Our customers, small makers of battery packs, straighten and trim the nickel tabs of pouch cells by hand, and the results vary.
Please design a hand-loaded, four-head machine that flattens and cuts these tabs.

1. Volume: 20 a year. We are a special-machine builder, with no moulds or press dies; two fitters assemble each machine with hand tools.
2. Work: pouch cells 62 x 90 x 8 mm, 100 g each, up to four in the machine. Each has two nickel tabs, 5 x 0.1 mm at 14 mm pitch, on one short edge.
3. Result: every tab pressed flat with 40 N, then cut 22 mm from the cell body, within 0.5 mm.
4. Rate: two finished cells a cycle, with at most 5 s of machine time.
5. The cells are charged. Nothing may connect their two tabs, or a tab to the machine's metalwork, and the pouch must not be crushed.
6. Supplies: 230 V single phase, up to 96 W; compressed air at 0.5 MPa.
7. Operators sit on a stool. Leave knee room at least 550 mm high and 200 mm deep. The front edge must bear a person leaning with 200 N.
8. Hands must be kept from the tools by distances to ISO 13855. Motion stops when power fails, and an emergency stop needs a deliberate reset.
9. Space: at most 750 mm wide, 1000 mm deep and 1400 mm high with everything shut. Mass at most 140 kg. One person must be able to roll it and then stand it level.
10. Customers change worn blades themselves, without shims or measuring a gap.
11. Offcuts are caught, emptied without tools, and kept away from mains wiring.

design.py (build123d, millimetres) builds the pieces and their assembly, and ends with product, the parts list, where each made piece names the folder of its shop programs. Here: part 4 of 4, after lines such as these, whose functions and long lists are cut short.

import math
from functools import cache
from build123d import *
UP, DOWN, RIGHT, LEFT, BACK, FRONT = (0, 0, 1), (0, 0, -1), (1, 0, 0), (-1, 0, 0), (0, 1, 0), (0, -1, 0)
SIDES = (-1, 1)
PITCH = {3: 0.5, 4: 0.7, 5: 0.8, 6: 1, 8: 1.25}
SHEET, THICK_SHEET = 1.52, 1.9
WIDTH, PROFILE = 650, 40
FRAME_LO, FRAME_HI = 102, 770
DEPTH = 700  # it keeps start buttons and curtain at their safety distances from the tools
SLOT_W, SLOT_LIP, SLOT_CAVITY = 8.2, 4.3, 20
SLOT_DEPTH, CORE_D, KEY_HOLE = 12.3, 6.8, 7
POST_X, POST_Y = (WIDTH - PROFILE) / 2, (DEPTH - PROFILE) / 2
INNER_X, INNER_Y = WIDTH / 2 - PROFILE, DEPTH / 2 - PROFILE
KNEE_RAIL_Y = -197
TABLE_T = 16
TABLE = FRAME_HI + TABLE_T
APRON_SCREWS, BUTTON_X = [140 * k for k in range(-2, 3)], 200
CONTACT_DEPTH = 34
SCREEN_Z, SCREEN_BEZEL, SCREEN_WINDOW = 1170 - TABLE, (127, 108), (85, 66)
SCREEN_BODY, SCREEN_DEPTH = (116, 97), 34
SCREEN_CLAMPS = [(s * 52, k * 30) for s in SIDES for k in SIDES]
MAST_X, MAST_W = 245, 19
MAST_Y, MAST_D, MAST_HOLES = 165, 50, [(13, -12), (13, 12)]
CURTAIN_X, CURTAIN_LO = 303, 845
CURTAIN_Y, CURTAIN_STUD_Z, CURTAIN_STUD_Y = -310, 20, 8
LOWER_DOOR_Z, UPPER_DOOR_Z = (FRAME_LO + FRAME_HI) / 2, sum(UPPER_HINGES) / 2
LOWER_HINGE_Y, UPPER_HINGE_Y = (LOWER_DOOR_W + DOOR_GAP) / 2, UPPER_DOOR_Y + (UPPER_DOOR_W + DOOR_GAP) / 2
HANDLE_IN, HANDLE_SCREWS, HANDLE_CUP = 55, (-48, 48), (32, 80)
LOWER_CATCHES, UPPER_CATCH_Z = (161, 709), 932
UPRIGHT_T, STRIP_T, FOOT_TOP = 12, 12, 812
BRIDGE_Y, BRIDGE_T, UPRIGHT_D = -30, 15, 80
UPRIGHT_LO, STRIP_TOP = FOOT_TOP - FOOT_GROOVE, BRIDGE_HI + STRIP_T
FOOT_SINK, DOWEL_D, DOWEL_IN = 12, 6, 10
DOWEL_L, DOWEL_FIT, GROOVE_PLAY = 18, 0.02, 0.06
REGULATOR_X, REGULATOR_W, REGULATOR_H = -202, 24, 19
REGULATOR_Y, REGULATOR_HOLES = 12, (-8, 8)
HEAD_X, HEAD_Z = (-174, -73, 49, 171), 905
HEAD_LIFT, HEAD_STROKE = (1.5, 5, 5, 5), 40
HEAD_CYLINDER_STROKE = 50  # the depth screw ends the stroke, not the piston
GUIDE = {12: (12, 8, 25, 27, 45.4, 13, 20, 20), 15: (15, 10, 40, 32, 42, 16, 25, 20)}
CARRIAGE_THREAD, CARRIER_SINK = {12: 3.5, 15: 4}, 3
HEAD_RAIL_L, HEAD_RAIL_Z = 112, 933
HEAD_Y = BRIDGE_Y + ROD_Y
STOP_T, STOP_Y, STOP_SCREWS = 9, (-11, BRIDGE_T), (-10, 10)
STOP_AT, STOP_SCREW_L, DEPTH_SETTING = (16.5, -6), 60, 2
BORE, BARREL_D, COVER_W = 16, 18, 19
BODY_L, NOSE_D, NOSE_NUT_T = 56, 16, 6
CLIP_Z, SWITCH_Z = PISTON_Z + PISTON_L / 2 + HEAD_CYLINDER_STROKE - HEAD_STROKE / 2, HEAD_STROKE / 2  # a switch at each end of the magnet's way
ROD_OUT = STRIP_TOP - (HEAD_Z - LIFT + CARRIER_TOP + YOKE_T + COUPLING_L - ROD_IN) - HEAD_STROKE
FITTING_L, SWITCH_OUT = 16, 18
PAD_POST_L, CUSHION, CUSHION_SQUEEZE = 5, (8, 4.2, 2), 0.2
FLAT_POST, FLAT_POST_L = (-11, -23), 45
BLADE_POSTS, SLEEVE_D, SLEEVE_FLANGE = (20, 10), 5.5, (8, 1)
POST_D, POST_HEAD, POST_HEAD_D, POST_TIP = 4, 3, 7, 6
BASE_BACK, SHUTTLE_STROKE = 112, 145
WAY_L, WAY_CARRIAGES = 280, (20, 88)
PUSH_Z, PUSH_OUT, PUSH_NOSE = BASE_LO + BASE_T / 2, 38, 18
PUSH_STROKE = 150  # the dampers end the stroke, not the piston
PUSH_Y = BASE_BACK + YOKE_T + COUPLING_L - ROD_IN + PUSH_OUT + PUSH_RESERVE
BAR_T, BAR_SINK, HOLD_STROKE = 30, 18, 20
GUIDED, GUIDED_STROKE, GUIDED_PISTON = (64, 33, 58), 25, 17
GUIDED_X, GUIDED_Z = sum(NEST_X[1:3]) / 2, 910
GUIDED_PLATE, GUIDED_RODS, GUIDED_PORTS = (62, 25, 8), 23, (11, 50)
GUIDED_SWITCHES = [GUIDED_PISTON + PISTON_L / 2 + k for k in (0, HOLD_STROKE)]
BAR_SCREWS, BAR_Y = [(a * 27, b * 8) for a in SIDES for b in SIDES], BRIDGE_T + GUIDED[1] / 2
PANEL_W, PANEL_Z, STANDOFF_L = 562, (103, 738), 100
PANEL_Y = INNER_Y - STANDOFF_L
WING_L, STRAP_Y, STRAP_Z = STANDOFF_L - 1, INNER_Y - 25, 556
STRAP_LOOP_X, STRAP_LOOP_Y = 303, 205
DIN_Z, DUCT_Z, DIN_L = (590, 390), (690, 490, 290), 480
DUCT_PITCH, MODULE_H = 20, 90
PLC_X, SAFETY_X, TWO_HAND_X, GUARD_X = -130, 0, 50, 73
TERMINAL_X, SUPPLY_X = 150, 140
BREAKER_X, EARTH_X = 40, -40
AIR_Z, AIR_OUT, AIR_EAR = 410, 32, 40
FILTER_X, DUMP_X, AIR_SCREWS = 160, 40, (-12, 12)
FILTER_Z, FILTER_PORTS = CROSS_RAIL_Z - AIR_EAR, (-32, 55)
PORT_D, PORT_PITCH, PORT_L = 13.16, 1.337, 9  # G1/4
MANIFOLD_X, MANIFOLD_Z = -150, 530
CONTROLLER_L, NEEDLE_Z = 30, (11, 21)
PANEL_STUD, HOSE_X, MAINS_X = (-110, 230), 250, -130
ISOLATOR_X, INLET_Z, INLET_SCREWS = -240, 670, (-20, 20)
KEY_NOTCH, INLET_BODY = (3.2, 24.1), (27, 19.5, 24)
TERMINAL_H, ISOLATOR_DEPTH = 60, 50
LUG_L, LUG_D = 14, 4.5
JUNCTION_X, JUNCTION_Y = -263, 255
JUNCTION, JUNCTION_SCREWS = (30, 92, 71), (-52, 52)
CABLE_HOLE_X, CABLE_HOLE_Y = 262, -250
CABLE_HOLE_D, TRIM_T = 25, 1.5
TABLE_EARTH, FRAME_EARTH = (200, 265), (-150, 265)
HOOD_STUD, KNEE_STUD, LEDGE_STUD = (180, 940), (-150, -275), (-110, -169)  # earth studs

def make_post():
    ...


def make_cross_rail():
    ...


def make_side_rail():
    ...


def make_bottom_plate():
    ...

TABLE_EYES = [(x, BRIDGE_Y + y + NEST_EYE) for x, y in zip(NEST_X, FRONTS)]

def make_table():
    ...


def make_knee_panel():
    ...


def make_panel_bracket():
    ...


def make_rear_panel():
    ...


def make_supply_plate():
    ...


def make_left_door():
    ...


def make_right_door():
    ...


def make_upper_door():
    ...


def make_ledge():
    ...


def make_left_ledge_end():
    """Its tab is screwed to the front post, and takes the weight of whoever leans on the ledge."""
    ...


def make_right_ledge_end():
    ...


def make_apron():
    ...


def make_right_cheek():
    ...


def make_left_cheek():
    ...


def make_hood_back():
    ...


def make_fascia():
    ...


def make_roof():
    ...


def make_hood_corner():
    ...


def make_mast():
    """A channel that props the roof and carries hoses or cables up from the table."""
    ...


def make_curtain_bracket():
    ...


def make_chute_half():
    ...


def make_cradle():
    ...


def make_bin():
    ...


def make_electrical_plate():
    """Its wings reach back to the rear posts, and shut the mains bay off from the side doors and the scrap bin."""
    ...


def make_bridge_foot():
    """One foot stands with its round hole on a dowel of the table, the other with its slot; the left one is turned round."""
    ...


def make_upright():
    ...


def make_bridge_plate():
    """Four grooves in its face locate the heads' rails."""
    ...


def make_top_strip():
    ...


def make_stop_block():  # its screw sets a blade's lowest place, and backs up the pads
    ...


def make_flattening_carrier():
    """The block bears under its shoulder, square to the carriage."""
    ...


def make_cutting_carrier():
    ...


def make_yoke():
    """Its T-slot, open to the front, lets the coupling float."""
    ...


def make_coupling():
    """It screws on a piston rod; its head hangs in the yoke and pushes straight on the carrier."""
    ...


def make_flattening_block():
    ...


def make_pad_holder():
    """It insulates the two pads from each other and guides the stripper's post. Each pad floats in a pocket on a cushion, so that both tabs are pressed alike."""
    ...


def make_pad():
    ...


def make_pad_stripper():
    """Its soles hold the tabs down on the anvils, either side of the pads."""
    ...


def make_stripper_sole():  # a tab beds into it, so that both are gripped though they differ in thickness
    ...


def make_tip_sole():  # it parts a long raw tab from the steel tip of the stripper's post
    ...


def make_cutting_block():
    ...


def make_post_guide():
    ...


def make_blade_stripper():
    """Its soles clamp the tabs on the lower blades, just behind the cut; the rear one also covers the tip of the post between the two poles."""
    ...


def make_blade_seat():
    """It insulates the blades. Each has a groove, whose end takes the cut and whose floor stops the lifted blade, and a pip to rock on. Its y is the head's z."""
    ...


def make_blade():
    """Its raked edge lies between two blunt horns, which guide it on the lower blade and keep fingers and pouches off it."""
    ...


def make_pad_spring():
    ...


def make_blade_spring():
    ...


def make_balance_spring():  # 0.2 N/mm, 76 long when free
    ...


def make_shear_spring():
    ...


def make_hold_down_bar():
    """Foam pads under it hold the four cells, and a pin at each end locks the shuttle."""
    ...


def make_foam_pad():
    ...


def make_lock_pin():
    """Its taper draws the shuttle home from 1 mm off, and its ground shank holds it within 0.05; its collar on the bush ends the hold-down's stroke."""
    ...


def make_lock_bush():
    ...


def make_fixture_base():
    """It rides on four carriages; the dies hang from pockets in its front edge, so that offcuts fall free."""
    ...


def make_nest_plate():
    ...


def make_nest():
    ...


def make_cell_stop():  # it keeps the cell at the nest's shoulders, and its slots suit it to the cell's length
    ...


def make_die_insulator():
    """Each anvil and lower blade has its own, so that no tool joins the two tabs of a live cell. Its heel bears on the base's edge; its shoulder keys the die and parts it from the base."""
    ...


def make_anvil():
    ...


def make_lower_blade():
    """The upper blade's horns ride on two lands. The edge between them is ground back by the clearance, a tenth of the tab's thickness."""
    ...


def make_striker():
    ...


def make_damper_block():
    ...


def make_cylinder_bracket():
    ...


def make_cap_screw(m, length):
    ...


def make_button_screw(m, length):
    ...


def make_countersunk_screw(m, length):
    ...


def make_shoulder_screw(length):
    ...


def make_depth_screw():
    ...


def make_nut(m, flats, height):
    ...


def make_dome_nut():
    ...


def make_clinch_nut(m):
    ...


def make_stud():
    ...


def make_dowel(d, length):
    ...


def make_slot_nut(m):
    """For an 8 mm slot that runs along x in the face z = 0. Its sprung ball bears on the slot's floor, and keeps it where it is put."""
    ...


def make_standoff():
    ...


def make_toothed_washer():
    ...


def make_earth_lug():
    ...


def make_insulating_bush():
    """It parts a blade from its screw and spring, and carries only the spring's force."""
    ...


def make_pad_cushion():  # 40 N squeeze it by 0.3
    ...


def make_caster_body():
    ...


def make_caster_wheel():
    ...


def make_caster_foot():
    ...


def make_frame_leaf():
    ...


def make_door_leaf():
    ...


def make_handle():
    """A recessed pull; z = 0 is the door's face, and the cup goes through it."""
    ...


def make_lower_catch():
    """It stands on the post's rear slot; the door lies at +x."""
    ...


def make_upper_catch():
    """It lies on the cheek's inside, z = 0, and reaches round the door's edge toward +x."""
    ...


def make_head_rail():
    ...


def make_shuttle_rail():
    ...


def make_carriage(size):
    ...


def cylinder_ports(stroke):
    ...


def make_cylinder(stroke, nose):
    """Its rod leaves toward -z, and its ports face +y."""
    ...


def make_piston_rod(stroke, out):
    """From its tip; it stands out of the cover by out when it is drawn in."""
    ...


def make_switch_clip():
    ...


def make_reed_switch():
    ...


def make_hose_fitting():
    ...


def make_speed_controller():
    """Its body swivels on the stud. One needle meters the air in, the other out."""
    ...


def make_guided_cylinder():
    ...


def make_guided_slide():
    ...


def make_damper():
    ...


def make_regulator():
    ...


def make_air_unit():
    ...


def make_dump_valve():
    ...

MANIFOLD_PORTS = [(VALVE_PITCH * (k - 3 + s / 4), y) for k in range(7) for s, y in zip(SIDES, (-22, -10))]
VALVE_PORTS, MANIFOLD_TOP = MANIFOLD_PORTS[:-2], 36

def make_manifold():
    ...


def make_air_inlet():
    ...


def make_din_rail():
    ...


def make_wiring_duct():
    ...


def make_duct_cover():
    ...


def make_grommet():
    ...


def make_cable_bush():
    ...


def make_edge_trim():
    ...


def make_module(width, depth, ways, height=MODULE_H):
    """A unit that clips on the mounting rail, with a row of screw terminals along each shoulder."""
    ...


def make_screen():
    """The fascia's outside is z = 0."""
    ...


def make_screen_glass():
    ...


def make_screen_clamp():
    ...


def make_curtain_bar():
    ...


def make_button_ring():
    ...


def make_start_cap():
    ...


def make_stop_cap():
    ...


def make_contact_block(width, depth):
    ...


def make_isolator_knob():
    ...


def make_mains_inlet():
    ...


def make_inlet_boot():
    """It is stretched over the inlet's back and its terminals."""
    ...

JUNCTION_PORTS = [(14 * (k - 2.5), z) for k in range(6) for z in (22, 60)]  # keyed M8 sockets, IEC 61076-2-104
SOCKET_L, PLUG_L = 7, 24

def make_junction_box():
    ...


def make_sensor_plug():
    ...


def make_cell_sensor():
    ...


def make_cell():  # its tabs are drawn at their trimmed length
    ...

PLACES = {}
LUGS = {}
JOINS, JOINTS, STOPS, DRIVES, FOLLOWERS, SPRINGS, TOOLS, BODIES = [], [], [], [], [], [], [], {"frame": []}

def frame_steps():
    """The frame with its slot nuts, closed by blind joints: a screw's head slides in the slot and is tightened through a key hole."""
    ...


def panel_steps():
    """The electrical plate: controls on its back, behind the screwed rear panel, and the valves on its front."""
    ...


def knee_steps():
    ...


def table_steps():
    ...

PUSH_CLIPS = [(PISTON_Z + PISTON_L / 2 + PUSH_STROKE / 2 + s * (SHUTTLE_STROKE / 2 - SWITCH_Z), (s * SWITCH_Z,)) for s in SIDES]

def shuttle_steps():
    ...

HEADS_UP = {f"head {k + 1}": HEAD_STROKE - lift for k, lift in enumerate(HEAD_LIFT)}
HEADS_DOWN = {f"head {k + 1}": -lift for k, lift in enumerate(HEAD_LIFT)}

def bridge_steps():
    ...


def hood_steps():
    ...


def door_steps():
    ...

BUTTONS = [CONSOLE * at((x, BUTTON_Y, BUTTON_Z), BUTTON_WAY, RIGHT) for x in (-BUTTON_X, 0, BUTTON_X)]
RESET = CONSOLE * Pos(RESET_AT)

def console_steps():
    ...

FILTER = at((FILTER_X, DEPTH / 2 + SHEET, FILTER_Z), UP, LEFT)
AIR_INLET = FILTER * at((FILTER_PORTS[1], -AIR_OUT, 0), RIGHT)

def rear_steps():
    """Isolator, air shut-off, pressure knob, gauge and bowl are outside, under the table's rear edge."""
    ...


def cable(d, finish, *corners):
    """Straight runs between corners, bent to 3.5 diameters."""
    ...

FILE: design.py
def hoses():
    """Two to each cylinder and to the flattening regulator: behind the bridge, down the left mast, to the manifold."""
    runs = []

    def to_manifold(port, row, column, *start):
        x, y, z = -229 - 8 * column, MAST_Y + 6 * (row - 3), start[-1][2]
        u, v = MANIFOLD_PORTS[2 * port + column]
        end, top = (MANIFOLD_X + u, PANEL_Y - THICK_SHEET + v), MANIFOLD_Z + MANIFOLD_TOP + CONTROLLER_L * ((u, v) in VALVE_PORTS)
        runs.append(cable(4, "#3aa0e0 plastic", *start, (start[-1][0], y, z), (x, y, z), (x, y, 745), (*end, 620), (*end, top)))

    for column, level in enumerate((955, 980)):
        for k, (x, row) in enumerate(zip(HEAD_X, (1, 2, 4, 5))):
            z, drop = STRIP_TOP + cylinder_ports(HEAD_CYLINDER_STROKE)[column], BRIDGE_Y + 32 + 17 * column
            to_manifold(k, row, column, (x, HEAD_Y + COVER_W / 2 + FITTING_L, z), (x, drop, z), (x, drop, level))
        to_manifold(4, 3, column, (GUIDED_X, BRIDGE_Y + BRIDGE_T + GUIDED[1] + FITTING_L, GUIDED_Z + GUIDED_PORTS[column]))
        y = BRIDGE_Y + PUSH_Y + cylinder_ports(PUSH_STROKE)[column]
        to_manifold(5, 6, column, (-COVER_W / 2 - FITTING_L, y, PUSH_Z), (-70, y, PUSH_Z), (-150 - 30 * column, MAST_Y - 15 + 80 * column, PUSH_Z + 10 * column))
        x, y = REGULATOR_X + 10 * column - 5, BRIDGE_Y + REGULATOR_Y + 17
        to_manifold(6, 0, column, (x, y, STRIP_TOP + 9), (x, y + 16, STRIP_TOP + 9), (x, y + 16, level), (x, y + 46, level), (-190, MAST_Y - 60, level))
    y, outlet = PANEL_Y - THICK_SHEET - AIR_OUT, (FILTER * Pos(FILTER_PORTS[0], -AIR_OUT)).position
    supply = (
        [outlet, (HOSE_X, outlet.Y, FILTER_Z), (HOSE_X, y, FILTER_Z), (HOSE_X, y, AIR_Z), (DUMP_X + 30, y, AIR_Z)],
        [(DUMP_X - 30, y, AIR_Z), (-35, y, AIR_Z), (-35, y + 10, MANIFOLD_Z - 18), (MANIFOLD_X + 74, y + 10, MANIFOLD_Z - 18)],
    )
    return runs + [cable(8, "#3aa0e0 plastic", *run) for run in supply]

def switch_leads():
    """Twelve reed switches to the junction box."""
    runs, socket = [], JUNCTION_X + JUNCTION[0] / 2 + PLUG_L

    def to_box(port, *start):
        y, z = JUNCTION_Y + JUNCTION_PORTS[port][0], TABLE + JUNCTION_PORTS[port][1]
        x, level = socket + 26 - 14 * (port % 2), start[-1][2]
        runs.append(cable(2.5, "black rubber", *start, (start[-1][0], y, level), (x, y, level), (x, y, z), (socket, y, z)))

    for x, ports in zip(HEAD_X, ((1, 2), (3, 4), (9, 6), (11, 8))):
        for end, port in enumerate(ports):
            z, drop = STRIP_TOP + CLIP_Z + SWITCH_Z * SIDES[end] + 5, BRIDGE_Y + 38 + 5 * end
            to_box(port, (x, HEAD_Y + SWITCH_OUT, z), (x, drop, z), (x, drop, 965 + 7 * end))
    for z, port in zip(GUIDED_SWITCHES, (5, 7)):
        to_box(port, (GUIDED_X + GUIDED_RODS, BRIDGE_Y + BRIDGE_T + GUIDED[1], GUIDED_Z + z))
    for (clip, offsets), port in zip(PUSH_CLIPS, (0, 10)):
        y, end = BRIDGE_Y + PUSH_Y + clip + offsets[0] + 5, JUNCTION_Y + JUNCTION_PORTS[port][0]
        runs.append(cable(2.5, "black rubber", (-SWITCH_OUT, y, PUSH_Z), (-50, y, PUSH_Z), (-110, end, TABLE + 6), (-160, end, TABLE + 6), (socket + 26, end, PUSH_Z), (socket, end, PUSH_Z)))
    return runs


def field_cables():
    """From screen, buttons, curtain, doors, sensors and valves: under the table, over the plate, and down through the top duct."""
    runs, terminals, lanes = [], DIN_Z[0] + MODULE_H / 2, [PANEL_Y + 10 + 8 * k for k in range(4)]
    front, near, rise = 45 - DEPTH / 2, PANEL_Y - 130, PANEL_Y - 70

    def over_plate(d, slot, lane, *start, end=terminals):
        z = start[-1][2]
        runs.append(cable(d, "#55585c rubber", *start, (slot, PANEL_Y - 30, z), (slot, lanes[lane], z), (slot, lanes[lane], end)))

    for k, (x, y) in enumerate(TABLE_EYES):
        over_plate(3, PLC_X - 40 + DUCT_PITCH * k, 0, (x, y + 4, 757), (x, near, 757))
    for button, lane, slot, bypass in zip(BUTTONS, (0, 0, 1), (TWO_HAND_X, SAFETY_X - 10, TWO_HAND_X), (-BUTTON_X, -14, 240)):
        start, turn = ((button * Pos(0, 6, -CONTACT_DEPTH - k)).position for k in (0, 9))
        over_plate(4, slot, lane, start, turn, (turn.X, front, turn.Z), (bypass, CABLE_HOLE_Y, turn.Z), (bypass, near, turn.Z))
    start = (RESET * Pos(0, 14, 8 - CONTACT_DEPTH)).position
    over_plate(3, SAFETY_X - 10, 2, start, start + Vector(0, 20, 0), (start.X, start.Y + 50, 757), (start.X, front, 757), (-22, CABLE_HOLE_Y, 757), (-22, near, 757))
    for s in SIDES:
        x, hole, strip = s * CURTAIN_X, s * CABLE_HOLE_X, DIN_Z[0] + 30
        over_plate(4, GUARD_X - 3, 1 + (s > 0), (x, CURTAIN_Y, CURTAIN_LO - 36), (x, CURTAIN_Y, 793), (hole + 3 * s, CABLE_HOLE_Y - 3, 793), (hole + 3 * s, CABLE_HOLE_Y - 3, 762), (hole + 3 * s, near, 762))
        catch = (s * 312, CABLE_HOLE_Y + 3)
        over_plate(3, TERMINAL_X + 20 * s, 0, (*catch, UPPER_CATCH_Z - 7), (*catch, 900), (x, catch[1], 860), (x, catch[1], 793), (hole - 3 * s, catch[1], 793), (hole - 3 * s, catch[1], 746), (hole - 3 * s, near, 746), end=strip)
        y, z = 12 - INNER_Y, LOWER_CATCHES[1]
        over_plate(3, TERMINAL_X + 40 * s, 0, (s * (POST_X - 26), y, z), (s * 250, y, z), (s * 250, y + 33, z), (s * 250, y + 78, 742), (s * 250, near - 20, 742), end=strip)
    valves = PANEL_Y - THICK_SHEET - AIR_OUT
    over_plate(4, SAFETY_X + 10, 2, (DUMP_X, valves - 10, AIR_Z + 70), (DUMP_X, valves - 10, 560), (SAFETY_X + 10, rise, 660), (SAFETY_X + 10, rise, 748))
    over_plate(3, PLC_X + 80, 0, (DUMP_X, valves - 35, AIR_Z + 15), (DUMP_X, valves - 35, 500), (PLC_X + 80, rise, 660), (PLC_X + 80, rise, 748))
    over_plate(6, PLC_X + 40, 2, (MANIFOLD_X + 50, valves - 11, MANIFOLD_Z + 30), (MANIFOLD_X + 50, valves - 11, 600), (PLC_X + 40, rise, 680), (PLC_X + 40, rise, 750))
    duct, mast, z = DUCT_Z[0] + 10, MAST_X - 11, TABLE + SCREEN_Z
    screen = [(20, SCREEN_DEPTH - DEPTH / 2, z), (20, CABLE_HOLE_Y, z), (170, MAST_Y - 65, z), (170, MAST_Y, z), (mast, MAST_Y, z), (mast, MAST_Y, 754), (mast, lanes[3], 754), (mast, lanes[3], duct), (PLC_X + 60, lanes[3], duct), (PLC_X + 60, lanes[3], terminals)]
    box = [(JUNCTION_X, JUNCTION_Y - 20, TABLE), (JUNCTION_X, JUNCTION_Y - 20, duct), (PLC_X - 80, JUNCTION_Y - 20, duct), (PLC_X - 80, JUNCTION_Y - 20, terminals)]
    return runs + [cable(6, "#55585c rubber", *run) for run in (screen, box)]


def supply_wires():
    runs, duct, lanes = [], DUCT_Z[1], [PANEL_Y + 10 + 8 * k for k in range(4)]
    upper, lower, strip, inlet = DIN_Z[0] - MODULE_H / 2, DIN_Z[1] + MODULE_H / 2, DIN_Z[0] - 30, DEPTH / 2 + SHEET - INLET_BODY[2]

    def link(d, finish, lane, level, start, end):
        y = lanes[lane]
        runs.append(cable(d, finish, (start[0], y, start[1]), (start[0], y, level), (end[0], y, level), (end[0], y, end[1])))

    loop, drop = PANEL_Y + 55, INNER_Y + 5
    runs.append(cable(6, "black rubber", (MAINS_X - 3, inlet, INLET_Z), (MAINS_X - 3, loop, INLET_Z), (ISOLATOR_X + 10, loop, INLET_Z), (ISOLATOR_X + 10, DEPTH / 2 + SHEET - ISOLATOR_DEPTH, INLET_Z)))
    runs.append(cable(6, "black rubber", (ISOLATOR_X, drop, INLET_Z - 22), (ISOLATOR_X, drop, 235), (BREAKER_X - 60, drop, 235), (BREAKER_X - 10, lanes[2], 235), (BREAKER_X - 10, lanes[2], lower - MODULE_H)))
    link(6, "black rubber", 3, duct + 2, (BREAKER_X + 10, lower), (SUPPLY_X - 10, lower))
    runs.append(cable(5, "#2545a8 rubber", (TERMINAL_X, lanes[1], lower), (TERMINAL_X, lanes[1], strip)))
    link(4, "#2545a8 rubber", 0, duct - 4, (TERMINAL_X - 20, strip), (PLC_X - 60, upper))
    link(4, "#2545a8 rubber", 1, duct - 4, (TERMINAL_X - 40, strip), (SAFETY_X + 10, upper))
    link(4, "#2545a8 rubber", 2, duct + 4, (TERMINAL_X - 60, strip), (TWO_HAND_X, upper))
    link(5, "#2545a8 rubber", 2, duct - 4, (TERMINAL_X + 20, strip), (SAFETY_X - 10, upper))
    link(4, "#2545a8 rubber", 0, duct + 4, (TERMINAL_X + 40, strip), (GUARD_X - 3, upper))
    # The valves' supply, through the three relays in series, and the relays' signals
    link(4, "#2545a8 rubber", 3, duct - 4, (SAFETY_X + 10, upper), (GUARD_X - 3, upper))
    link(2.5, "#2545a8 rubber", 1, duct + 12, (GUARD_X - 3, upper), (TWO_HAND_X, upper))
    link(4, "#2545a8 rubber", 0, duct + 12, (TWO_HAND_X, upper), (PLC_X + 60, upper))
    link(3, "#2545a8 rubber", 3, duct + 10, (TWO_HAND_X, upper), (PLC_X + 40, upper))
    link(3, "#2545a8 rubber", 2, duct + 14, (GUARD_X - 3, upper), (PLC_X + 20, upper))
    link(3, "#2545a8 rubber", 1, duct - 4, (SAFETY_X - 10, upper), (PLC_X, upper))

    earth, bar, level = "#8fbf26 rubber", DIN_Z[1] - 30, DUCT_Z[2]

    def to_lug(name, *start, lead=20):
        runs.append(cable(3, earth, *start, *[(LUGS[name] * Pos(LUG_L + k, 0, LUG_D / 2)).position for k in (lead, -1)]))

    def entry(body, name, way=-1):
        return [body, (LUGS[name] * Pos(LUG_L - 1, 0, LUG_D / 2)).position, LUGS[name].x_axis.direction * way]

    to_lug("inlet", (MAINS_X + 4, inlet, INLET_Z), (MAINS_X + 4, inlet - 28, INLET_Z), (MAINS_X + 34, inlet - 28, INLET_Z), lead=16)
    to_lug("terminals", (EARTH_X - 10, lanes[3], bar + 60), (EARTH_X - 10, lanes[3], bar + 85), (EARTH_X - 10, drop + 10, bar + 85), (EARTH_X - 10, drop + 10, DIN_Z[0]), lead=30)
    link(3, earth, 0, duct - 12, (EARTH_X + 10, bar + 60), (SUPPLY_X - 10, lower))
    to_lug("plate", (EARTH_X - 10, lanes[0], bar), (EARTH_X - 10, lanes[0], PANEL_STUD[1]))
    to_lug("rear panel", (EARTH_X - 10, lanes[1], bar), (EARTH_X - 10, lanes[1], 250))
    to_lug("table", (EARTH_X + 10, lanes[2], bar), (EARTH_X + 10, lanes[2], level), (268, lanes[2], level), (268, TABLE_EARTH[1], 750))
    to_lug("frame", (EARTH_X - 10, lanes[3], bar), (EARTH_X - 10, lanes[3], 150), lead=50)
    ceiling, mast = FRAME_HI - 4, (MAST_X - 19, MAST_Y + 13)

    def upward(x, y):
        return (EARTH_X + 10 + x, lanes[2] + y, bar + 60), (EARTH_X + 10 + x, lanes[2] + y, ceiling)

    to_lug("ledge", *upward(3, -4), (EARTH_X + 13, CABLE_HOLE_Y, ceiling), (LEDGE_STUD[0], 10 - INNER_Y, 755))
    to_lug("knee panel", *upward(-3, -4), (EARTH_X + 7, KNEE_RAIL_Y, ceiling), (KNEE_STUD[0], KNEE_RAIL_Y - 23, 740), lead=41)
    to_lug("hood", *upward(0, 4), (mast[0], lanes[2] + 4, ceiling), (*mast, ceiling), (*mast, 890), (HOOD_STUD[0], mast[1], 890), lead=36)
    for s, side in zip(SIDES, ("left", "right")):  # straps across the hinges, each with a loop of slack for the door's swing
        x, y, post = EARTH_X + 10 * s, lanes[2 - (s > 0)], (s * 262, STRAP_Y)
        slack = [(s * STRAP_LOOP_X, STRAP_Y, STRAP_Z), (s * STRAP_LOOP_X, STRAP_LOOP_Y, STRAP_Z), (s * STRAP_LOOP_X, STRAP_LOOP_Y, STRAP_Z - 30)]
        strap = cable(3, earth, (x, y, bar), (x, y, level + 8), (post[0], y, level + 8), (*post, level + 8), (*post, STRAP_Z), *slack)
        strap["through"] += [entry(f"{side} lower door", f"{side} lower door")]
        loop = ["frame", [s * (WIDTH / 2 - 30), UPPER_HINGE_Y, UPPER_DOOR_Z - 70], FRONT]
        runs += [strap, {"d": 3, "finish": earth, "through": [entry("frame", f"cheek {s}", 1), loop, entry(f"{side} upper door", f"{side} upper door")]}]
    return runs


def placed(name, piece):
    return [place * piece for place in PLACES[name]]


def made(names, material, finish):
    return {name: {"folder": name.lower().replace(" ", "_").replace("-", "_"), "material": material, "finish": finish} for name in names}


def thread(male, d, pitch, start, end):
    return {"male": male, "d": d, "pitch": pitch, "from": start, "to": end}


def carriage_threads(size):
    *_, h, across, along = GUIDE[size]
    return [thread(False, 3, 0.5, (a * along / 2, b * across / 2, h), (a * along / 2, b * across / 2, h - CARRIAGE_THREAD[size])) for a in SIDES for b in SIDES]


def cylinder_threads(stroke, nose):
    return [thread(True, NOSE_D, 1.5, (0, 0, 0), (0, 0, -nose)), *[thread(False, 5, 0.8, (0, COVER_W / 2, z), (0, COVER_W / 2 - 5, z)) for z in cylinder_ports(stroke)]]


ORDER = [*frame_steps(), *panel_steps(), *knee_steps(), *table_steps(), *shuttle_steps(), *bridge_steps(), *hood_steps(), *door_steps(), *console_steps(), *rear_steps()]

if __name__ == "__main__":
    assembly = Compound(children=[
        *placed("Side rail", make_side_rail()),  # Side rail
        *placed("Cross rail", make_cross_rail()),  # Cross rail
        *placed("Post", make_post()),  # Post
        *placed("Bottom plate", make_bottom_plate()),  # Bottom plate
        *placed("Caster body", make_caster_body()),  # Caster body
        *placed("Caster wheel", make_caster_wheel()),  # Caster wheel
        *placed("Caster foot", make_caster_foot()),  # Caster foot
        *placed("Toothed washer", make_toothed_washer()),  # Toothed washer
        *placed("Earth lug", make_earth_lug()),  # Earth lug
        *placed("Electrical plate", make_electrical_plate()),  # Electrical plate
        *placed("Edge trim", make_edge_trim()),  # Edge trim
        *placed("Mounting rail", make_din_rail()),  # Mounting rail
        *placed("Wiring duct", make_wiring_duct()),  # Wiring duct
        *placed("Duct cover", make_duct_cover()),  # Duct cover
        *placed("Grommet", make_grommet()),  # Grommet
        *placed("Controller", make_module(170, 86, 22)),  # Controller
        *placed("Safety relay", make_module(45, 92, 8)),  # Safety relay
        *placed("Two-hand relay", make_module(22.5, 92, 4)),  # Two-hand relay
        *placed("Curtain relay", make_module(22.5, 92, 4)),  # Curtain relay
        *placed("Terminal strip", make_module(130, 46, 25, TERMINAL_H)),  # Terminal strip
        *placed("Earth terminals", make_module(50, 46, 8, TERMINAL_H)),  # Earth terminals
        *placed("Breaker", make_module(36, 72, 2)),  # Breaker
        *placed("Power supply", make_module(55, 94, 6)),  # Power supply
        *placed("Air unit", make_air_unit()),  # Air unit
        *placed("Dump valve", make_dump_valve()),  # Dump valve
        *placed("Valve manifold", make_manifold()),  # Valve manifold
        *placed("Speed controller", make_speed_controller()),  # Speed controller
        *placed("Standoff", make_standoff()),  # Standoff
        *placed("Panel bracket", make_panel_bracket()),  # Panel bracket
        *placed("Knee panel", make_knee_panel()),  # Knee panel
        *placed("Table", make_table()),  # Table
        *placed("Chute half", make_chute_half()),  # Chute half
        *placed("Cable bush", make_cable_bush()),  # Cable bush
        *placed("Bin cradle", make_cradle()),  # Bin cradle
        *placed("Cell sensor", make_cell_sensor()),  # Cell sensor
        *placed("Scrap bin", make_bin()),  # Scrap bin
        *placed("Mast", make_mast()),  # Mast
        *placed("Junction box", make_junction_box()),  # Junction box
        *placed("Sensor plug", make_sensor_plug()),  # Sensor plug
        *placed("Shuttle rail", make_shuttle_rail()),  # Shuttle rail
        *placed("Shuttle carriage", make_carriage(15)),  # Shuttle carriage
        *placed("Damper", make_damper()),  # Damper
        *placed("Damper block", make_damper_block()),  # Damper block
        *placed("Fixture base", make_fixture_base()),  # Fixture base
        *placed("Striker", make_striker()),  # Striker
        *placed("Yoke", make_yoke()),  # Yoke
        *placed("Anvil insulator", make_die_insulator()),  # Anvil insulator
        *placed("Blade insulator", make_die_insulator()),  # Blade insulator
        *placed("Anvil", make_anvil()),  # Anvil
        *placed("Lower blade", make_lower_blade()),  # Lower blade
        *placed("Lock bush", make_lock_bush()),  # Lock bush
        *placed("Nest plate", make_nest_plate()),  # Nest plate
        *placed("Nest", make_nest()),  # Nest
        *placed("Cell stop", make_cell_stop()),  # Cell stop
        *placed("Cell", make_cell()),  # Cell
        *placed("Shuttle cylinder", make_cylinder(PUSH_STROKE, PUSH_NOSE)),  # Shuttle cylinder
        *placed("Shuttle rod", make_piston_rod(PUSH_STROKE, PUSH_OUT)),  # Shuttle rod
        *placed("Coupling", make_coupling()),  # Coupling
        *placed("Hose fitting", make_hose_fitting()),  # Hose fitting
        *placed("Switch clip", make_switch_clip()),  # Switch clip
        *placed("Reed switch", make_reed_switch()),  # Reed switch
        *placed("Cylinder bracket", make_cylinder_bracket()),  # Cylinder bracket
        *placed("Bridge plate", make_bridge_plate()),  # Bridge plate
        *placed("Upright", make_upright()),  # Upright
        *placed("Bridge foot", make_bridge_foot()),  # Bridge foot
        *placed("Head rail", make_head_rail()),  # Head rail
        *placed("Top strip", make_top_strip()),  # Top strip
        *placed("Stop block", make_stop_block()),  # Stop block
        *placed("Head carriage", make_carriage(12)),  # Head carriage
        *placed("Flattening carrier", make_flattening_carrier()),  # Flattening carrier
        *placed("Flattening block", make_flattening_block()),  # Flattening block
        *placed("Pad holder", make_pad_holder()),  # Pad holder
        *placed("Pad", make_pad()),  # Pad
        *placed("Pad cushion", make_pad_cushion()),  # Pad cushion
        *placed("Pad stripper", make_pad_stripper()),  # Pad stripper
        *placed("Stripper sole", make_stripper_sole()),  # Stripper sole
        *placed("Tip sole", make_tip_sole()),  # Tip sole
        *placed("Pad spring", make_pad_spring()),  # Pad spring
        *placed("Head cylinder", make_cylinder(HEAD_CYLINDER_STROKE, STRIP_T)),  # Head cylinder
        *placed("Head rod", make_piston_rod(HEAD_CYLINDER_STROKE, ROD_OUT)),  # Head rod
        *placed("Cutting carrier", make_cutting_carrier()),  # Cutting carrier
        *placed("Cutting block", make_cutting_block()),  # Cutting block
        *placed("Post guide", make_post_guide()),  # Post guide
        *placed("Blade seat", make_blade_seat()),  # Blade seat
        *placed("Shear spring", make_shear_spring()),  # Shear spring
        *placed("Blade", make_blade()),  # Blade
        *placed("Insulating bush", make_insulating_bush()),  # Insulating bush
        *placed("Blade stripper", make_blade_stripper()),  # Blade stripper
        *placed("Blade spring", make_blade_spring()),  # Blade spring
        *placed("Flattening regulator", make_regulator()),  # Flattening regulator
        *placed("Guided cylinder", make_guided_cylinder()),  # Guided cylinder
        *placed("Guided slide", make_guided_slide()),  # Guided slide
        *placed("Hold-down bar", make_hold_down_bar()),  # Hold-down bar
        *placed("Lock pin", make_lock_pin()),  # Lock pin
        *placed("Foam pad", make_foam_pad()),  # Foam pad
        *placed("Balance spring", make_balance_spring()),  # Balance spring
        *placed("Left cheek", make_left_cheek()),  # Left cheek
        *placed("Right cheek", make_right_cheek()),  # Right cheek
        *placed("Hood back", make_hood_back()),  # Hood back
        *placed("Fascia", make_fascia()),  # Fascia
        *placed("Roof", make_roof()),  # Roof
        *placed("Hood corner", make_hood_corner()),  # Hood corner
        *placed("Upper catch", make_upper_catch()),  # Upper catch
        *placed("Curtain bracket", make_curtain_bracket()),  # Curtain bracket
        *placed("Curtain sender", make_curtain_bar()),  # Curtain sender
        *placed("Curtain receiver", make_curtain_bar()),  # Curtain receiver
        *placed("Touchscreen", make_screen()),  # Touchscreen
        *placed("Screen glass", make_screen_glass()),  # Screen glass
        *placed("Screen clamp", make_screen_clamp()),  # Screen clamp
        *placed("Plain catch", make_lower_catch()),  # Plain catch
        *placed("Lower catch", make_lower_catch()),  # Lower catch
        *placed("Left door", make_left_door()),  # Left door
        *placed("Handle", make_handle()),  # Handle
        *placed("Frame leaf", make_frame_leaf()),  # Frame leaf
        *placed("Door leaf", make_door_leaf()),  # Door leaf
        *placed("Upper door", make_upper_door()),  # Upper door
        *placed("Right door", make_right_door()),  # Right door
        *placed("Ledge", make_ledge()),  # Ledge
        *placed("Left ledge end", make_left_ledge_end()),  # Left ledge end
        *placed("Right ledge end", make_right_ledge_end()),  # Right ledge end
        *placed("Start ring", make_button_ring()),  # Start ring
        *placed("Start cap", make_start_cap()),  # Start cap
        *placed("Start contacts", make_contact_block(30, CONTACT_DEPTH)),  # Start contacts
        *placed("Stop ring", make_button_ring()),  # Stop ring
        *placed("Stop cap", make_stop_cap()),  # Stop cap
        *placed("Stop contacts", make_contact_block(30, CONTACT_DEPTH)),  # Stop contacts
        *placed("Reset ring", make_button_ring()),  # Reset ring
        *placed("Reset cap", make_start_cap()),  # Reset cap
        *placed("Reset contacts", make_contact_block(30, CONTACT_DEPTH)),  # Reset contacts
        *placed("Apron", make_apron()),  # Apron
        *placed("Supply plate", make_supply_plate()),  # Supply plate
        *placed("Rear panel", make_rear_panel()),  # Rear panel
        *placed("Mains inlet", make_mains_inlet()),  # Mains inlet
        *placed("Inlet boot", make_inlet_boot()),  # Inlet boot
        *placed("Isolator knob", make_isolator_knob()),  # Isolator knob
        *placed("Air inlet", make_air_inlet()),  # Air inlet
        *placed("Isolator", make_contact_block(46, ISOLATOR_DEPTH)),  # Isolator
        *placed("Button screw M3x8", make_button_screw(3, 8)),  # Button screw M3x8
        *placed("Button screw M4x6", make_button_screw(4, 6)),  # Button screw M4x6
        *placed("Button screw M4x8", make_button_screw(4, 8)),  # Button screw M4x8
        *placed("Button screw M4x12", make_button_screw(4, 12)),  # Button screw M4x12
        *placed("Button screw M5x8", make_button_screw(5, 8)),  # Button screw M5x8
        *placed("Button screw M5x10", make_button_screw(5, 10)),  # Button screw M5x10
        *placed("Button screw M6x12", make_button_screw(6, 12)),  # Button screw M6x12
        *placed("Button screw M8x20", make_button_screw(8, 20)),  # Button screw M8x20
        *placed("Cap screw M3x10", make_cap_screw(3, 10)),  # Cap screw M3x10
        *placed("Cap screw M3x12", make_cap_screw(3, 12)),  # Cap screw M3x12
        *placed("Cap screw M3x25", make_cap_screw(3, 25)),  # Cap screw M3x25
        *placed("Cap screw M4x10", make_cap_screw(4, 10)),  # Cap screw M4x10
        *placed("Cap screw M4x12", make_cap_screw(4, 12)),  # Cap screw M4x12
        *placed("Cap screw M4x16", make_cap_screw(4, 16)),  # Cap screw M4x16
        *placed("Cap screw M4x20", make_cap_screw(4, 20)),  # Cap screw M4x20
        *placed("Cap screw M4x40", make_cap_screw(4, 40)),  # Cap screw M4x40
        *placed("Cap screw M5x16", make_cap_screw(5, 16)),  # Cap screw M5x16
        *placed("Cap screw M5x25", make_cap_screw(5, 25)),  # Cap screw M5x25
        *placed("Cap screw M5x30", make_cap_screw(5, 30)),  # Cap screw M5x30
        *placed("Cap screw M5x45", make_cap_screw(5, 45)),  # Cap screw M5x45
        *placed("Cap screw M6x20", make_cap_screw(6, 20)),  # Cap screw M6x20
        *placed("Cap screw M6x25", make_cap_screw(6, 25)),  # Cap screw M6x25
        *placed("Cap screw M8x20", make_cap_screw(8, 20)),  # Cap screw M8x20
        *placed("Clinch nut M3", make_clinch_nut(3)),  # Clinch nut M3
        *placed("Clinch nut M4", make_clinch_nut(4)),  # Clinch nut M4
        *placed("Clinch nut M5", make_clinch_nut(5)),  # Clinch nut M5
        *placed("Countersunk screw M5x8", make_countersunk_screw(5, 8)),  # Countersunk screw M5x8
        *placed("Countersunk screw M5x12", make_countersunk_screw(5, 12)),  # Countersunk screw M5x12
        *placed("Countersunk screw M6x12", make_countersunk_screw(6, 12)),  # Countersunk screw M6x12
        *placed("Countersunk screw M6x20", make_countersunk_screw(6, 20)),  # Countersunk screw M6x20
        *placed("Countersunk screw M8x20", make_countersunk_screw(8, 20)),  # Countersunk screw M8x20
        *placed("Depth screw", make_depth_screw()),  # Depth screw
        *placed("Dome nut M4", make_dome_nut()),  # Dome nut M4
        *placed("Dowel 6x18", make_dowel(DOWEL_D, DOWEL_L)),  # Dowel 6x18
        *placed("Dowel 8x14", make_dowel(8, 14)),  # Dowel 8x14
        *placed("Nose nut", make_nut(NOSE_D, 22, NOSE_NUT_T)),  # Nose nut
        *placed("Nut M4", make_nut(4, 7, 3.2)),  # Nut M4
        *placed("Shoulder screw 4x5", make_shoulder_screw(5)),  # Shoulder screw 4x5
        *placed("Shoulder screw 4x10", make_shoulder_screw(10)),  # Shoulder screw 4x10
        *placed("Shoulder screw 4x20", make_shoulder_screw(20)),  # Shoulder screw 4x20
        *placed("Shoulder screw 4x45", make_shoulder_screw(45)),  # Shoulder screw 4x45
        *placed("Slot nut M4", make_slot_nut(4)),  # Slot nut M4
        *placed("Slot nut M5", make_slot_nut(5)),  # Slot nut M5
        *placed("Slot nut M6", make_slot_nut(6)),  # Slot nut M6
        *placed("Stud M4x8", make_stud()),  # Stud M4x8
        *placed("Thin nut M4", make_nut(4, 7, 2)),  # Thin nut M4
        *placed("Thin nut M6", make_nut(6, 10, 3)),  # Thin nut M6
        *placed("Thin nut M8x1", make_nut(8, 13, 4)),  # Thin nut M8x1
        *placed("Thin nut M12x1", make_nut(12, 18, 6)),  # Thin nut M12x1
    ])

    ALUMINIUM, STEEL, LAMINATE, TOOL_STEEL = "aluminium 6061-T6", "steel DC01", "phenolic laminate", "tool steel O1"
    WHITE, ORANGE, BLUE, GREEN, GREY, DARK = "#f4f4f4 paint", "#ffaa1e paint", "#569cf5", "#73f57d", "#adaea6", "#62625e"
    CASTER, HINGE, SCREEN = "levelling caster size 60, wheel 50, 250 kg", "zinc butt hinge 50 x 60", "touchscreen 4.3 inch 24 V 6 W"
    HEAD_GUIDE, SHUTTLE_GUIDE = f"ball guide MGN12H, light preload Z1, rail {HEAD_RAIL_L}", f"ball guide MGN15C, light preload Z1, rail {WAY_L}, two carriages"
    HEAD_CYLINDER, SHUTTLE_CYLINDER = f"round air cylinder 16 x {HEAD_CYLINDER_STROKE}, short nose, long rod, magnetic piston, 0.5 MPa", f"round air cylinder 16 x {PUSH_STROKE}, magnetic piston, 0.5 MPa"
    GUIDED_CYLINDER, START, STOP = f"guided air cylinder 16 x {GUIDED_STROKE}, magnetic piston, 0.5 MPa", "push button head 22 mm, green", "emergency stop head 22 mm, latching, red"
    RESET_HEAD = "flush push button head 22 mm, blue"
    COLLAR, STEM = [thread(False, 22, 1, (0, 0, -SHEET), (0, 0, -13))], [thread(True, 22, 1, (0, 0, 0), (0, 0, -12))]
    STANDARDS = {"Cap screw": "ISO4762", "Button screw": "ISO7380", "Countersunk screw": "ISO10642", "Nut": "ISO4032", "Thin nut": "ISO4035", "Dome nut": "DIN1587", "Clinch nut": "CLINCH", "Stud": "STUD", "Dowel": "ISO2338"}

    product = {
        "name": "Four-head battery tab flattening and cutting machine",
        "yearly": 20,
        "pieces": {
            **made(["Post", "Cross rail", "Side rail"], "aluminium 6063-T6", "#f0f0f0 anodised aluminium"),
            **made(["Bottom plate"], ALUMINIUM, "#f5f514 paint"),
            **made(["Table", "Top strip", "Cylinder bracket", "Damper block", "Yoke"], ALUMINIUM, "#f0f0f0 anodised aluminium"),
            **made(["Knee panel", "Apron"], STEEL, ORANGE),
            **made(["Ledge", "Left ledge end", "Right ledge end", "Left cheek", "Right cheek", "Hood back", "Fascia", "Roof", "Hood corner", "Mast"], STEEL, WHITE),
            **made(["Left door", "Right door", "Upper door", "Rear panel"], STEEL, WHITE),
            **made(["Panel bracket"], STEEL, "zinc steel"),
            **made(["Curtain bracket"], STEEL, "blackened steel"),
            **made(["Electrical plate", "Supply plate"], "galvanised steel DX51D", "zinc steel"),
            **made(["Chute half", "Bin cradle", "Scrap bin"], "stainless steel 304", "stainless steel"),
            **made(["Bridge plate", "Upright", "Bridge foot"], ALUMINIUM, f"{BLUE} anodised aluminium"),
            **made(["Flattening carrier", "Cutting carrier"], ALUMINIUM, f"{GREEN} anodised aluminium"),
            **made(["Flattening block", "Cutting block"], ALUMINIUM, f"{GREY} anodised aluminium"),
            **made(["Hold-down bar"], ALUMINIUM, "#a01616 anodised aluminium"),
            **made(["Fixture base"], ALUMINIUM, "#befcfc anodised aluminium"),
            **made(["Striker"], "steel C45", "blackened steel"),
            "Stop block": {"folder": "stop_block", "material": "steel C45", "finish": "blackened steel", "threads": [thread(False, 4, 0.7, (*STOP_AT, -DEPTH_SETTING), (*STOP_AT, -STOP_T))]},
            **made(["Coupling"], "aluminium 7075-T6", "#ffc4ff anodised aluminium"),
            **made(["Pad", "Anvil", "Blade", "Lower blade"], TOOL_STEEL, f"{DARK} steel"),
            **made(["Lock pin", "Lock bush"], "case-hardening steel 16MnCr5", "steel"),
            **made(["Pad holder", "Post guide"], "acetal (POM)", "#4a8cec plastic"),
            **made(["Cell stop"], "acetal (POM)", "white plastic"),
            **made(["Pad stripper", "Blade stripper"], LAMINATE, "black plastic"),
            **made(["Blade seat"], LAMINATE, f"{GREEN} plastic"),
            **made(["Nest plate", "Nest"], LAMINATE, "#ffaa1e plastic"),
            "Anvil insulator": {"folder": "die_insulator", "material": LAMINATE, "finish": "#14f514 plastic"},
            "Blade insulator": {"folder": "die_insulator", "material": LAMINATE, "finish": "#ff14b9 plastic"},
            **made(["Pad spring", "Blade spring", "Shear spring", "Balance spring"], "spring steel", "#23477e steel"),
            **made(["Stripper sole", "Tip sole"], "rubber EPDM", "black rubber"),
            **made(["Foam pad"], "foam", "white foam"),
            "Cell": {"bought": "pouch cell 62 x 90 x 8 with nickel tabs, the work", "finish": "#f2f2f2 plastic", "grams": 100, "prop": True},
            "Caster body": {"bought": CASTER, "finish": "#19f019 paint", "material": "aluminium", "grams": 650},
            "Caster wheel": {"bought": CASTER, "finish": "#f51414 plastic", "material": "PA6", "grams": 50},
            "Caster foot": {"bought": CASTER, "finish": "#484844 plastic", "material": "aluminium", "grams": 400},
            "Frame leaf": {"bought": HINGE, "finish": WHITE, "material": "zinc", "grams": 50},
            "Door leaf": {"bought": HINGE, "finish": WHITE, "material": "zinc", "grams": 43},
            "Handle": {"bought": "recessed pull 110 with brass inserts", "finish": "#dcdcd4 plastic", "material": "ABS", "grams": 38, "threads": [thread(False, 4, 0.7, (0, y, 0), (0, y, -5.8)) for y in HANDLE_SCREWS]},
            "Plain catch": {"bought": "magnetic door catch 15 N for 40 profile", "finish": "black plastic", "grams": 25},
            "Lower catch": {"bought": "magnetic door catch 15 N for 40 profile, with two-channel safety reed contact 24 V", "finish": "black plastic", "grams": 30},
            "Upper catch": {"bought": "magnetic door catch 30 N for sheet, with two-channel safety reed contact 24 V", "finish": "black plastic", "grams": 30},
            "Head rail": {"bought": HEAD_GUIDE, "finish": "#e6e6e6 steel", "material": "steel", "grams": 73},
            "Head carriage": {"bought": HEAD_GUIDE, "finish": "steel", "material": "steel", "grams": 54, "threads": carriage_threads(12)},
            "Shuttle rail": {"bought": SHUTTLE_GUIDE, "finish": "steel", "material": "steel", "grams": 297},
            "Shuttle carriage": {"bought": SHUTTLE_GUIDE, "finish": "steel", "material": "steel", "grams": 59, "threads": carriage_threads(15)},
            "Head cylinder": {"bought": HEAD_CYLINDER, "finish": "#ececf0 aluminium", "grams": 70, "threads": cylinder_threads(HEAD_CYLINDER_STROKE, STRIP_T)},
            "Head rod": {"bought": HEAD_CYLINDER, "finish": "chrome", "material": "steel", "grams": 30, "threads": [thread(True, 6, 1, (0, 0, 0), (0, 0, 16))]},
            "Shuttle cylinder": {"bought": SHUTTLE_CYLINDER, "finish": "#ececf0 aluminium", "grams": 105, "threads": cylinder_threads(PUSH_STROKE, PUSH_NOSE)},
            "Shuttle rod": {"bought": SHUTTLE_CYLINDER, "finish": "chrome", "material": "steel", "grams": 50, "threads": [thread(True, 6, 1, (0, 0, 0), (0, 0, 16))]},
            "Guided cylinder": {"bought": GUIDED_CYLINDER, "finish": "aluminium", "grams": 250, "threads": [thread(False, 5, 0.8, (0, GUIDED[1] / 2, z), (0, GUIDED[1] / 2 - 5, z)) for z in GUIDED_PORTS]},
            "Guided slide": {"bought": GUIDED_CYLINDER, "finish": "steel", "material": "steel", "grams": 160, "threads": [thread(False, 5, 0.8, (x, y, 0), (x, y, GUIDED_PLATE[2])) for x, y in BAR_SCREWS]},
            "Nose nut": {"bought": "mounting nut M16x1.5", "finish": "zinc steel", "grams": 10, "threads": [thread(False, NOSE_D, 1.5, (0, 0, 0), (0, 0, NOSE_NUT_T))]},
            "Switch clip": {"bought": "switch clip with rail for 16 mm round cylinder", "finish": "#dcdcdc plastic", "grams": 6},
            "Reed switch": {"bought": "clip-in cylinder reed switch 24 V 20 mA", "finish": "black plastic", "grams": 3},
            "Hose fitting": {"bought": "straight push-in fitting M5 for 4 mm hose", "finish": "#d8d8d8 plastic", "grams": 3, "threads": [thread(True, 5, 0.8, (0, 0, 0), (0, 0, -3.5))]},
            "Speed controller": {"bought": "dual speed controller, meter-in and meter-out, M5 for 4 mm hose", "finish": "#d8d8d8 plastic", "grams": 12, "threads": [thread(True, 5, 0.8, (0, 0, 0), (0, 0, -3.5))]},
            "Damper": {"bought": "shock absorber M8x1 with fixed stop, stroke 5", "finish": "blackened steel", "grams": 12, "threads": [thread(True, 8, 1, (0, 0, 4), (0, 0, 40))]},
            "Flattening regulator": {"bought": "miniature block pressure regulator 0.1 to 0.7 MPa with gauge", "finish": "#fa1414 plastic", "grams": 40},
            "Air unit": {"bought": "air unit: lockable shut-off valve, 5 micron filter regulator and gauge", "finish": "#c8ccd0 plastic", "grams": 450, "threads": [thread(False, PORT_D, PORT_PITCH, (FILTER_PORTS[1], -AIR_OUT, 0), (FILTER_PORTS[1] - PORT_L - 2, -AIR_OUT, 0))]},
            "Dump valve": {"bought": "3/2 solenoid soft-start and dump valve 24 V 2 W with pressure switch and silencer", "finish": "#9aa0a6 plastic", "grams": 260},
            "Valve manifold": {"bought": "manifold of six 5/3 closed-centre double-solenoid valves 24 V 1 W, centring in 20 ms, with residual pressure release blocks and multi-pole plug", "finish": "#d0d4d8 plastic", "grams": 1100, "threads": [thread(False, 5, 0.8, (x, y, MANIFOLD_TOP), (x, y, MANIFOLD_TOP - 5)) for x, y in VALVE_PORTS]},
            "Air inlet": {"bought": "air coupling plug G1/4 with seal", "finish": "brass", "grams": 28, "threads": [thread(True, PORT_D, PORT_PITCH, (0, 0, 0), (0, 0, -PORT_L))]},
            "Mounting rail": {"bought": f"DIN rail EN 60715 35 x 7.5 x {DIN_L}", "finish": "zinc steel", "grams": 165},
            "Wiring duct": {"bought": f"slotted wiring duct 40 x 40 x {DIN_L}", "finish": "#8d9499 plastic", "grams": 87},
            "Duct cover": {"bought": f"clip-on cover for wiring duct 40 x {DIN_L}", "finish": "#8d9499 plastic", "grams": 38},
            "Grommet": {"bought": "rubber grommet 9 in 14", "finish": "black rubber", "material": "rubber", "grams": 1},
            "Cable bush": {"bought": f"push-in rubber cable bush {CABLE_HOLE_D} for a {TABLE_T} mm wall", "finish": "black rubber", "material": "rubber", "grams": 3},
            "Edge trim": {"bought": f"clip-on edge trim for 2 mm sheet, {DIN_L} long", "finish": "black plastic", "grams": 20},

            "Controller": {"bought": "programmable controller 24 V 15 W, 24 inputs, 16 transistor outputs 0.5 A, rail clip", "finish": "#3c4046 plastic", "grams": 750},
            "Safety relay": {"bought": "safety relay 24 V 4 W for stop button and doors, monitored manual reset, contacts 6 A, rail clip", "finish": "#f2c81e plastic", "grams": 320},
            "Two-hand relay": {"bought": "two-hand relay ISO 13851 type IIIC 24 V 2 W, 0.5 s, opens in 20 ms, contacts 6 A, rail clip", "finish": "#f2c81e plastic", "grams": 190},
            "Curtain relay": {"bought": "safety relay 24 V 2 W for a light curtain, opens in 15 ms, contacts 6 A, rail clip", "finish": "#f2c81e plastic", "grams": 180},
            "Terminal strip": {"bought": "terminal strip, 25 ways 2.5 mm2, with 3 A fuse, rail clip", "finish": "#a9adb1 plastic", "grams": 220},
            "Earth terminals": {"bought": "earth terminals, 8 ways 4 mm2, rail clip", "finish": "#8fbf26 plastic", "grams": 120},
            "Breaker": {"bought": "circuit breaker 2-pole C4 230 V, finger-safe terminals, rail clip", "finish": "white plastic", "grams": 230},
            "Power supply": {"bought": "power supply 230 V to 24 V 4 A 96 W, finger-safe terminals, rail clip", "finish": "#4f7fb8 plastic", "grams": 420},
            "Junction box": {"bought": "sensor junction box, 12 sockets M8, 24 V", "finish": "#f4f4f4 plastic", "grams": 220, "threads": [thread(True, 8, 1, (JUNCTION[0] / 2, y, z), (JUNCTION[0] / 2 + SOCKET_L, y, z)) for y, z in JUNCTION_PORTS]},
            "Sensor plug": {"bought": "keyed plug M8x1, 3 pins, moulded on the switch's lead", "finish": "black plastic", "grams": 5, "threads": [thread(False, 8, 1, (0, 0, 1), (0, 0, SOCKET_L))]},
            "Cell sensor": {"bought": "narrow-beam photoelectric sensor M8x1 with background suppression, 50 mm, 24 V 20 mA", "finish": "steel", "grams": 15, "threads": [thread(True, 8, 1, (0, 0, 0), (0, 0, -26))]},
            "Touchscreen": {"bought": SCREEN, "finish": "#f4f4f4 plastic", "grams": 270, "threads": [thread(False, 4, 0.7, (x, y, -SCREEN_DEPTH), (x, y, 9 - SCREEN_DEPTH)) for x, y in SCREEN_CLAMPS]},
            "Screen glass": {"bought": SCREEN, "finish": "#dfe4e8 plastic", "material": "glass", "grams": 28},
            "Screen clamp": {"bought": "panel clamp for touchscreen", "finish": "zinc steel", "grams": 9},
            **{f"Curtain {end}": {"bought": f"light curtain {end} 160 mm, 14 mm resolution, 24 V 3 W", "finish": WHITE, "grams": 220, "threads": [thread(True, 12, 1, (0, 0, 0), (0, 0, -14))]} for end in ("sender", "receiver")},
            "Start ring": {"bought": START, "finish": "#3a3a3a plastic", "grams": 15, "threads": STEM},
            "Start cap": {"bought": START, "finish": "#00f000 plastic", "grams": 3},
            "Start contacts": {"bought": "contact block 1 NO 1 NC 24 V 2 A with mounting collar", "finish": "black plastic", "grams": 30, "threads": COLLAR},
            "Stop ring": {"bought": STOP, "finish": "#3a3a3a plastic", "grams": 15, "threads": STEM},
            "Stop cap": {"bought": STOP, "finish": "#f50000 plastic", "grams": 10},
            "Stop contacts": {"bought": "contact block 2 NC 24 V 2 A with mounting collar", "finish": "black plastic", "grams": 30, "threads": COLLAR},
            "Reset ring": {"bought": RESET_HEAD, "finish": "#3a3a3a plastic", "grams": 15, "threads": STEM},
            "Reset cap": {"bought": RESET_HEAD, "finish": "#1e5ae6 plastic", "grams": 3},
            "Reset contacts": {"bought": "contact block 1 NO 24 V 2 A with mounting collar", "finish": "black plastic", "grams": 25, "threads": COLLAR},
            "Isolator knob": {"bought": "lockable isolator knob 22 mm, keyed", "finish": "#d82020 plastic", "grams": 35, "threads": STEM},
            "Isolator": {"bought": "isolator switch 2-pole 230 V 16 A with finger-safe terminals and mounting collar", "finish": "black plastic", "grams": 90, "threads": COLLAR},
            "Mains inlet": {"bought": "mains inlet IEC 60320 C14 250 V 10 A", "finish": "black plastic", "grams": 15},
            "Inlet boot": {"bought": "insulating boot for a C14 inlet", "finish": "black rubber", "material": "rubber", "grams": 6},
            "Standoff": {"bought": f"hexagon spacer M6 x {STANDOFF_L}", "finish": "zinc steel", "grams": 110, "threads": [thread(True, 6, 1, (0, 0, 0), (0, 0, -9)), thread(False, 6, 1, (0, 0, STANDOFF_L), (0, 0, STANDOFF_L - 14))]},
            "Depth screw": {"bought": f"fully threaded socket stop screw M4 x {STOP_SCREW_L}, hardened tip", "finish": "blackened steel", "material": "steel", "grams": 5, "threads": [thread(True, 4, 0.7, (0, 0, 0), (0, 0, -STOP_SCREW_L))]},
            "Toothed washer": {"bought": "toothed lock washer DIN 6797 A 4.3", "finish": "zinc steel", "material": "steel", "grams": 0.1},
            "Earth lug": {"bought": "crimp ring lug M4 for 1.5 mm2 earth wire", "finish": "tin", "material": "copper", "grams": 0.7},
            "Insulating bush": {"bought": "nylon shoulder washer M4", "finish": "black plastic", "material": "PA6", "grams": 0.1},
            "Pad cushion": {"bought": "polyurethane spring washer 4.2 x 8 x 2, 70 Shore A", "finish": "#b02060 rubber", "material": "rubber", "grams": 0.1},
            **{f"Slot nut M{m}": {"bought": f"T-slot nut M{m} with spring ball for 8 mm slot", "finish": "zinc steel", "grams": 10, "threads": [thread(False, m, PITCH[m], (0, 0, 3 - SLOT_LIP), (0, 0, 1 - SLOT_DEPTH))]} for m in (4, 5, 6)},
            **{f"Shoulder screw 4x{n}": {"bought": f"ground shoulder screw 4 x {n}, M3", "finish": "blackened steel", "material": "steel", "grams": 1 + n / 10, "threads": [thread(True, 3, 0.5, (0, 0, -n), (0, 0, -n - POST_TIP))]} for n in (PAD_POST_L, *BLADE_POSTS, FLAT_POST_L)},
            **{name: {"bought": f"{STANDARDS[kind]} {size}", "finish": "zinc steel" if "nut" in kind.lower() or kind == "Stud" else "blackened steel"} for name in PLACES for kind, _, size in [name.rpartition(" ")] if kind in STANDARDS},
        },
        "bodies": BODIES,
        "joins": JOINS,
        "joints": sorted(JOINTS, key=lambda joint: (joint["on"] != "frame", not joint["name"].startswith("head"))),
        "stops": STOPS,
        "followers": FOLLOWERS,
        "springs": SPRINGS,
        "drives": DRIVES,
        "tools": TOOLS,
        # Mains, 230 V 0.6 A: inlet, isolator, 4 A breaker, power supply. Earth goes from the inlet to its stud, to the earth terminals, and by a wire each to supply, plate, frame, table, hood, ledge, knee panel, rear panel and lower doors.
        # The upper doors are earthed by straps from the hood, and the apron by its five screws, on masked seats.
        # 24 V, 4 A: power supply, fused terminal strip, then controller (0.6 A), screen (0.25 A), curtain (0.25 A), relays (0.25 A) and sensors (0.3 A).
        # Safe 24 V, 0.35 A: the safety relay (stop button and doors, two channels) feeds the soft-start and dump valve. After a trip only the blue reset button re-arms it.
        # Valve 24 V, 0.25 A: from the safety relay through the contacts of the curtain relay and of the two-hand relay, in series, to the controller's output common.
        # So no coil has power unless both start buttons are held, whatever the controller does. The two-hand control is the safeguard; the curtain backs it up, and loading through it vents nothing.
        # Without power every valve centres and its cylinder stops where it is, a head within 60 ms. ISO 13855 then asks 346 from button to blade (it is about 440, and 425 to the flattening heads' feet) and 120 from curtain to blade (249; 100 to the dies when run out).
        # Air, 0.5 MPa: inlet, shut-off and filter regulator, dump valve, manifold; valves 1 and 2 are fed through the flattening regulator.
        # The release blocks bleed both lines of every cylinder into the manifold's supply once that is dumped or locked out, so that all axes can be moved by hand.
        # The speed controllers sit on the valves' ports, so both hoses stay charged and a centred valve stops its cylinder at once. Their meter-in needles, set half again as wide as the stroke needs, slow the first stroke after a dump.
        # Heads 1 to 4, hold-down, shuttle: outputs 0 to 11 in pairs, the multi-pole cable, valves 1 to 6, two 4 mm hoses each.
        # The heads go down only with the hold-down down, and the shuttle moves only with heads and hold-down up; after a reset these are lifted first.
        # Inputs: twelve reed switches by the junction box's cable (0 to 11), cell sensors (12 to 15), pressure switch (16), and the signal contacts of the three relays (17 to 19).
        # Stop and reset buttons have their own cables to the safety relay, and the door contacts reach it in series through the terminal strip; the curtain's go to the curtain relay.
        # Start buttons: a cable each to the two-hand relay. Screen: supply and data in one cable, down the right mast to the controller.
        "cables": [*hoses(), *switch_leads(), *field_cables(), *supply_wires()],
        "order": ORDER,
        "show": [
            {"move": HEADS_UP, "seconds": 0.6},
            {"move": {"hold-down": HOLD_STROKE}, "seconds": 0.4},
            {"move": {"shuttle": SHUTTLE_STROKE}, "seconds": 1},
            {"move": {"shuttle": SHUTTLE_STROKE}, "seconds": 0.5},
            {"move": {"shuttle": 0}, "seconds": 1},
            {"move": {"hold-down": 0}, "seconds": 0.4},
            {"move": dict(list(HEADS_DOWN.items())[:2]), "seconds": 0.6},
            {"move": dict(list(HEADS_DOWN.items())[2:]), "seconds": 0.5},
            {"move": HEADS_UP, "seconds": 0.6},
            {"move": {"hold-down": HOLD_STROKE}, "seconds": 0.4},
            {"move": {"shuttle": SHUTTLE_STROKE}, "seconds": 1},
        ],
        "carries": [{"on": ["Ledge-1"], "newtons": 200}],
        "spec": {
            "size": [674, 982, 1260], "grams": 112000, "volts": 230, "watts": 96,
            # A pair of pads presses with 80 N; a pair of raked blades needs 40 N, its stripper 10 N, its horns 5 N, and seals and guide 10 N
            "work": [{"drive": name, "by": "fluid", "out": name, "travel": HEAD_STROKE, "newtons": force, "rated": 100} for name, force in zip(HEADS_UP, (80, 80, 65, 65))],
            "loads": [{"on": die, "newtons": 100, "way": DOWN} for die in ("Anvil-1", "Lower blade-1")] + [{"on": tool, "newtons": 100, "way": UP} for tool in ("Pad-1", "Blade-1")],
            # Beyond the air unit the air runs through the hoses under "cables" and through bought valves
            "flows": [{"of": "air", "bar": 5, "in": list((AIR_INLET * Pos(0, 0, 26)).position), "out": list((FILTER * Pos(FILTER_PORTS[0] + 2, -AIR_OUT)).position), "bore": 4}],
        },
    }
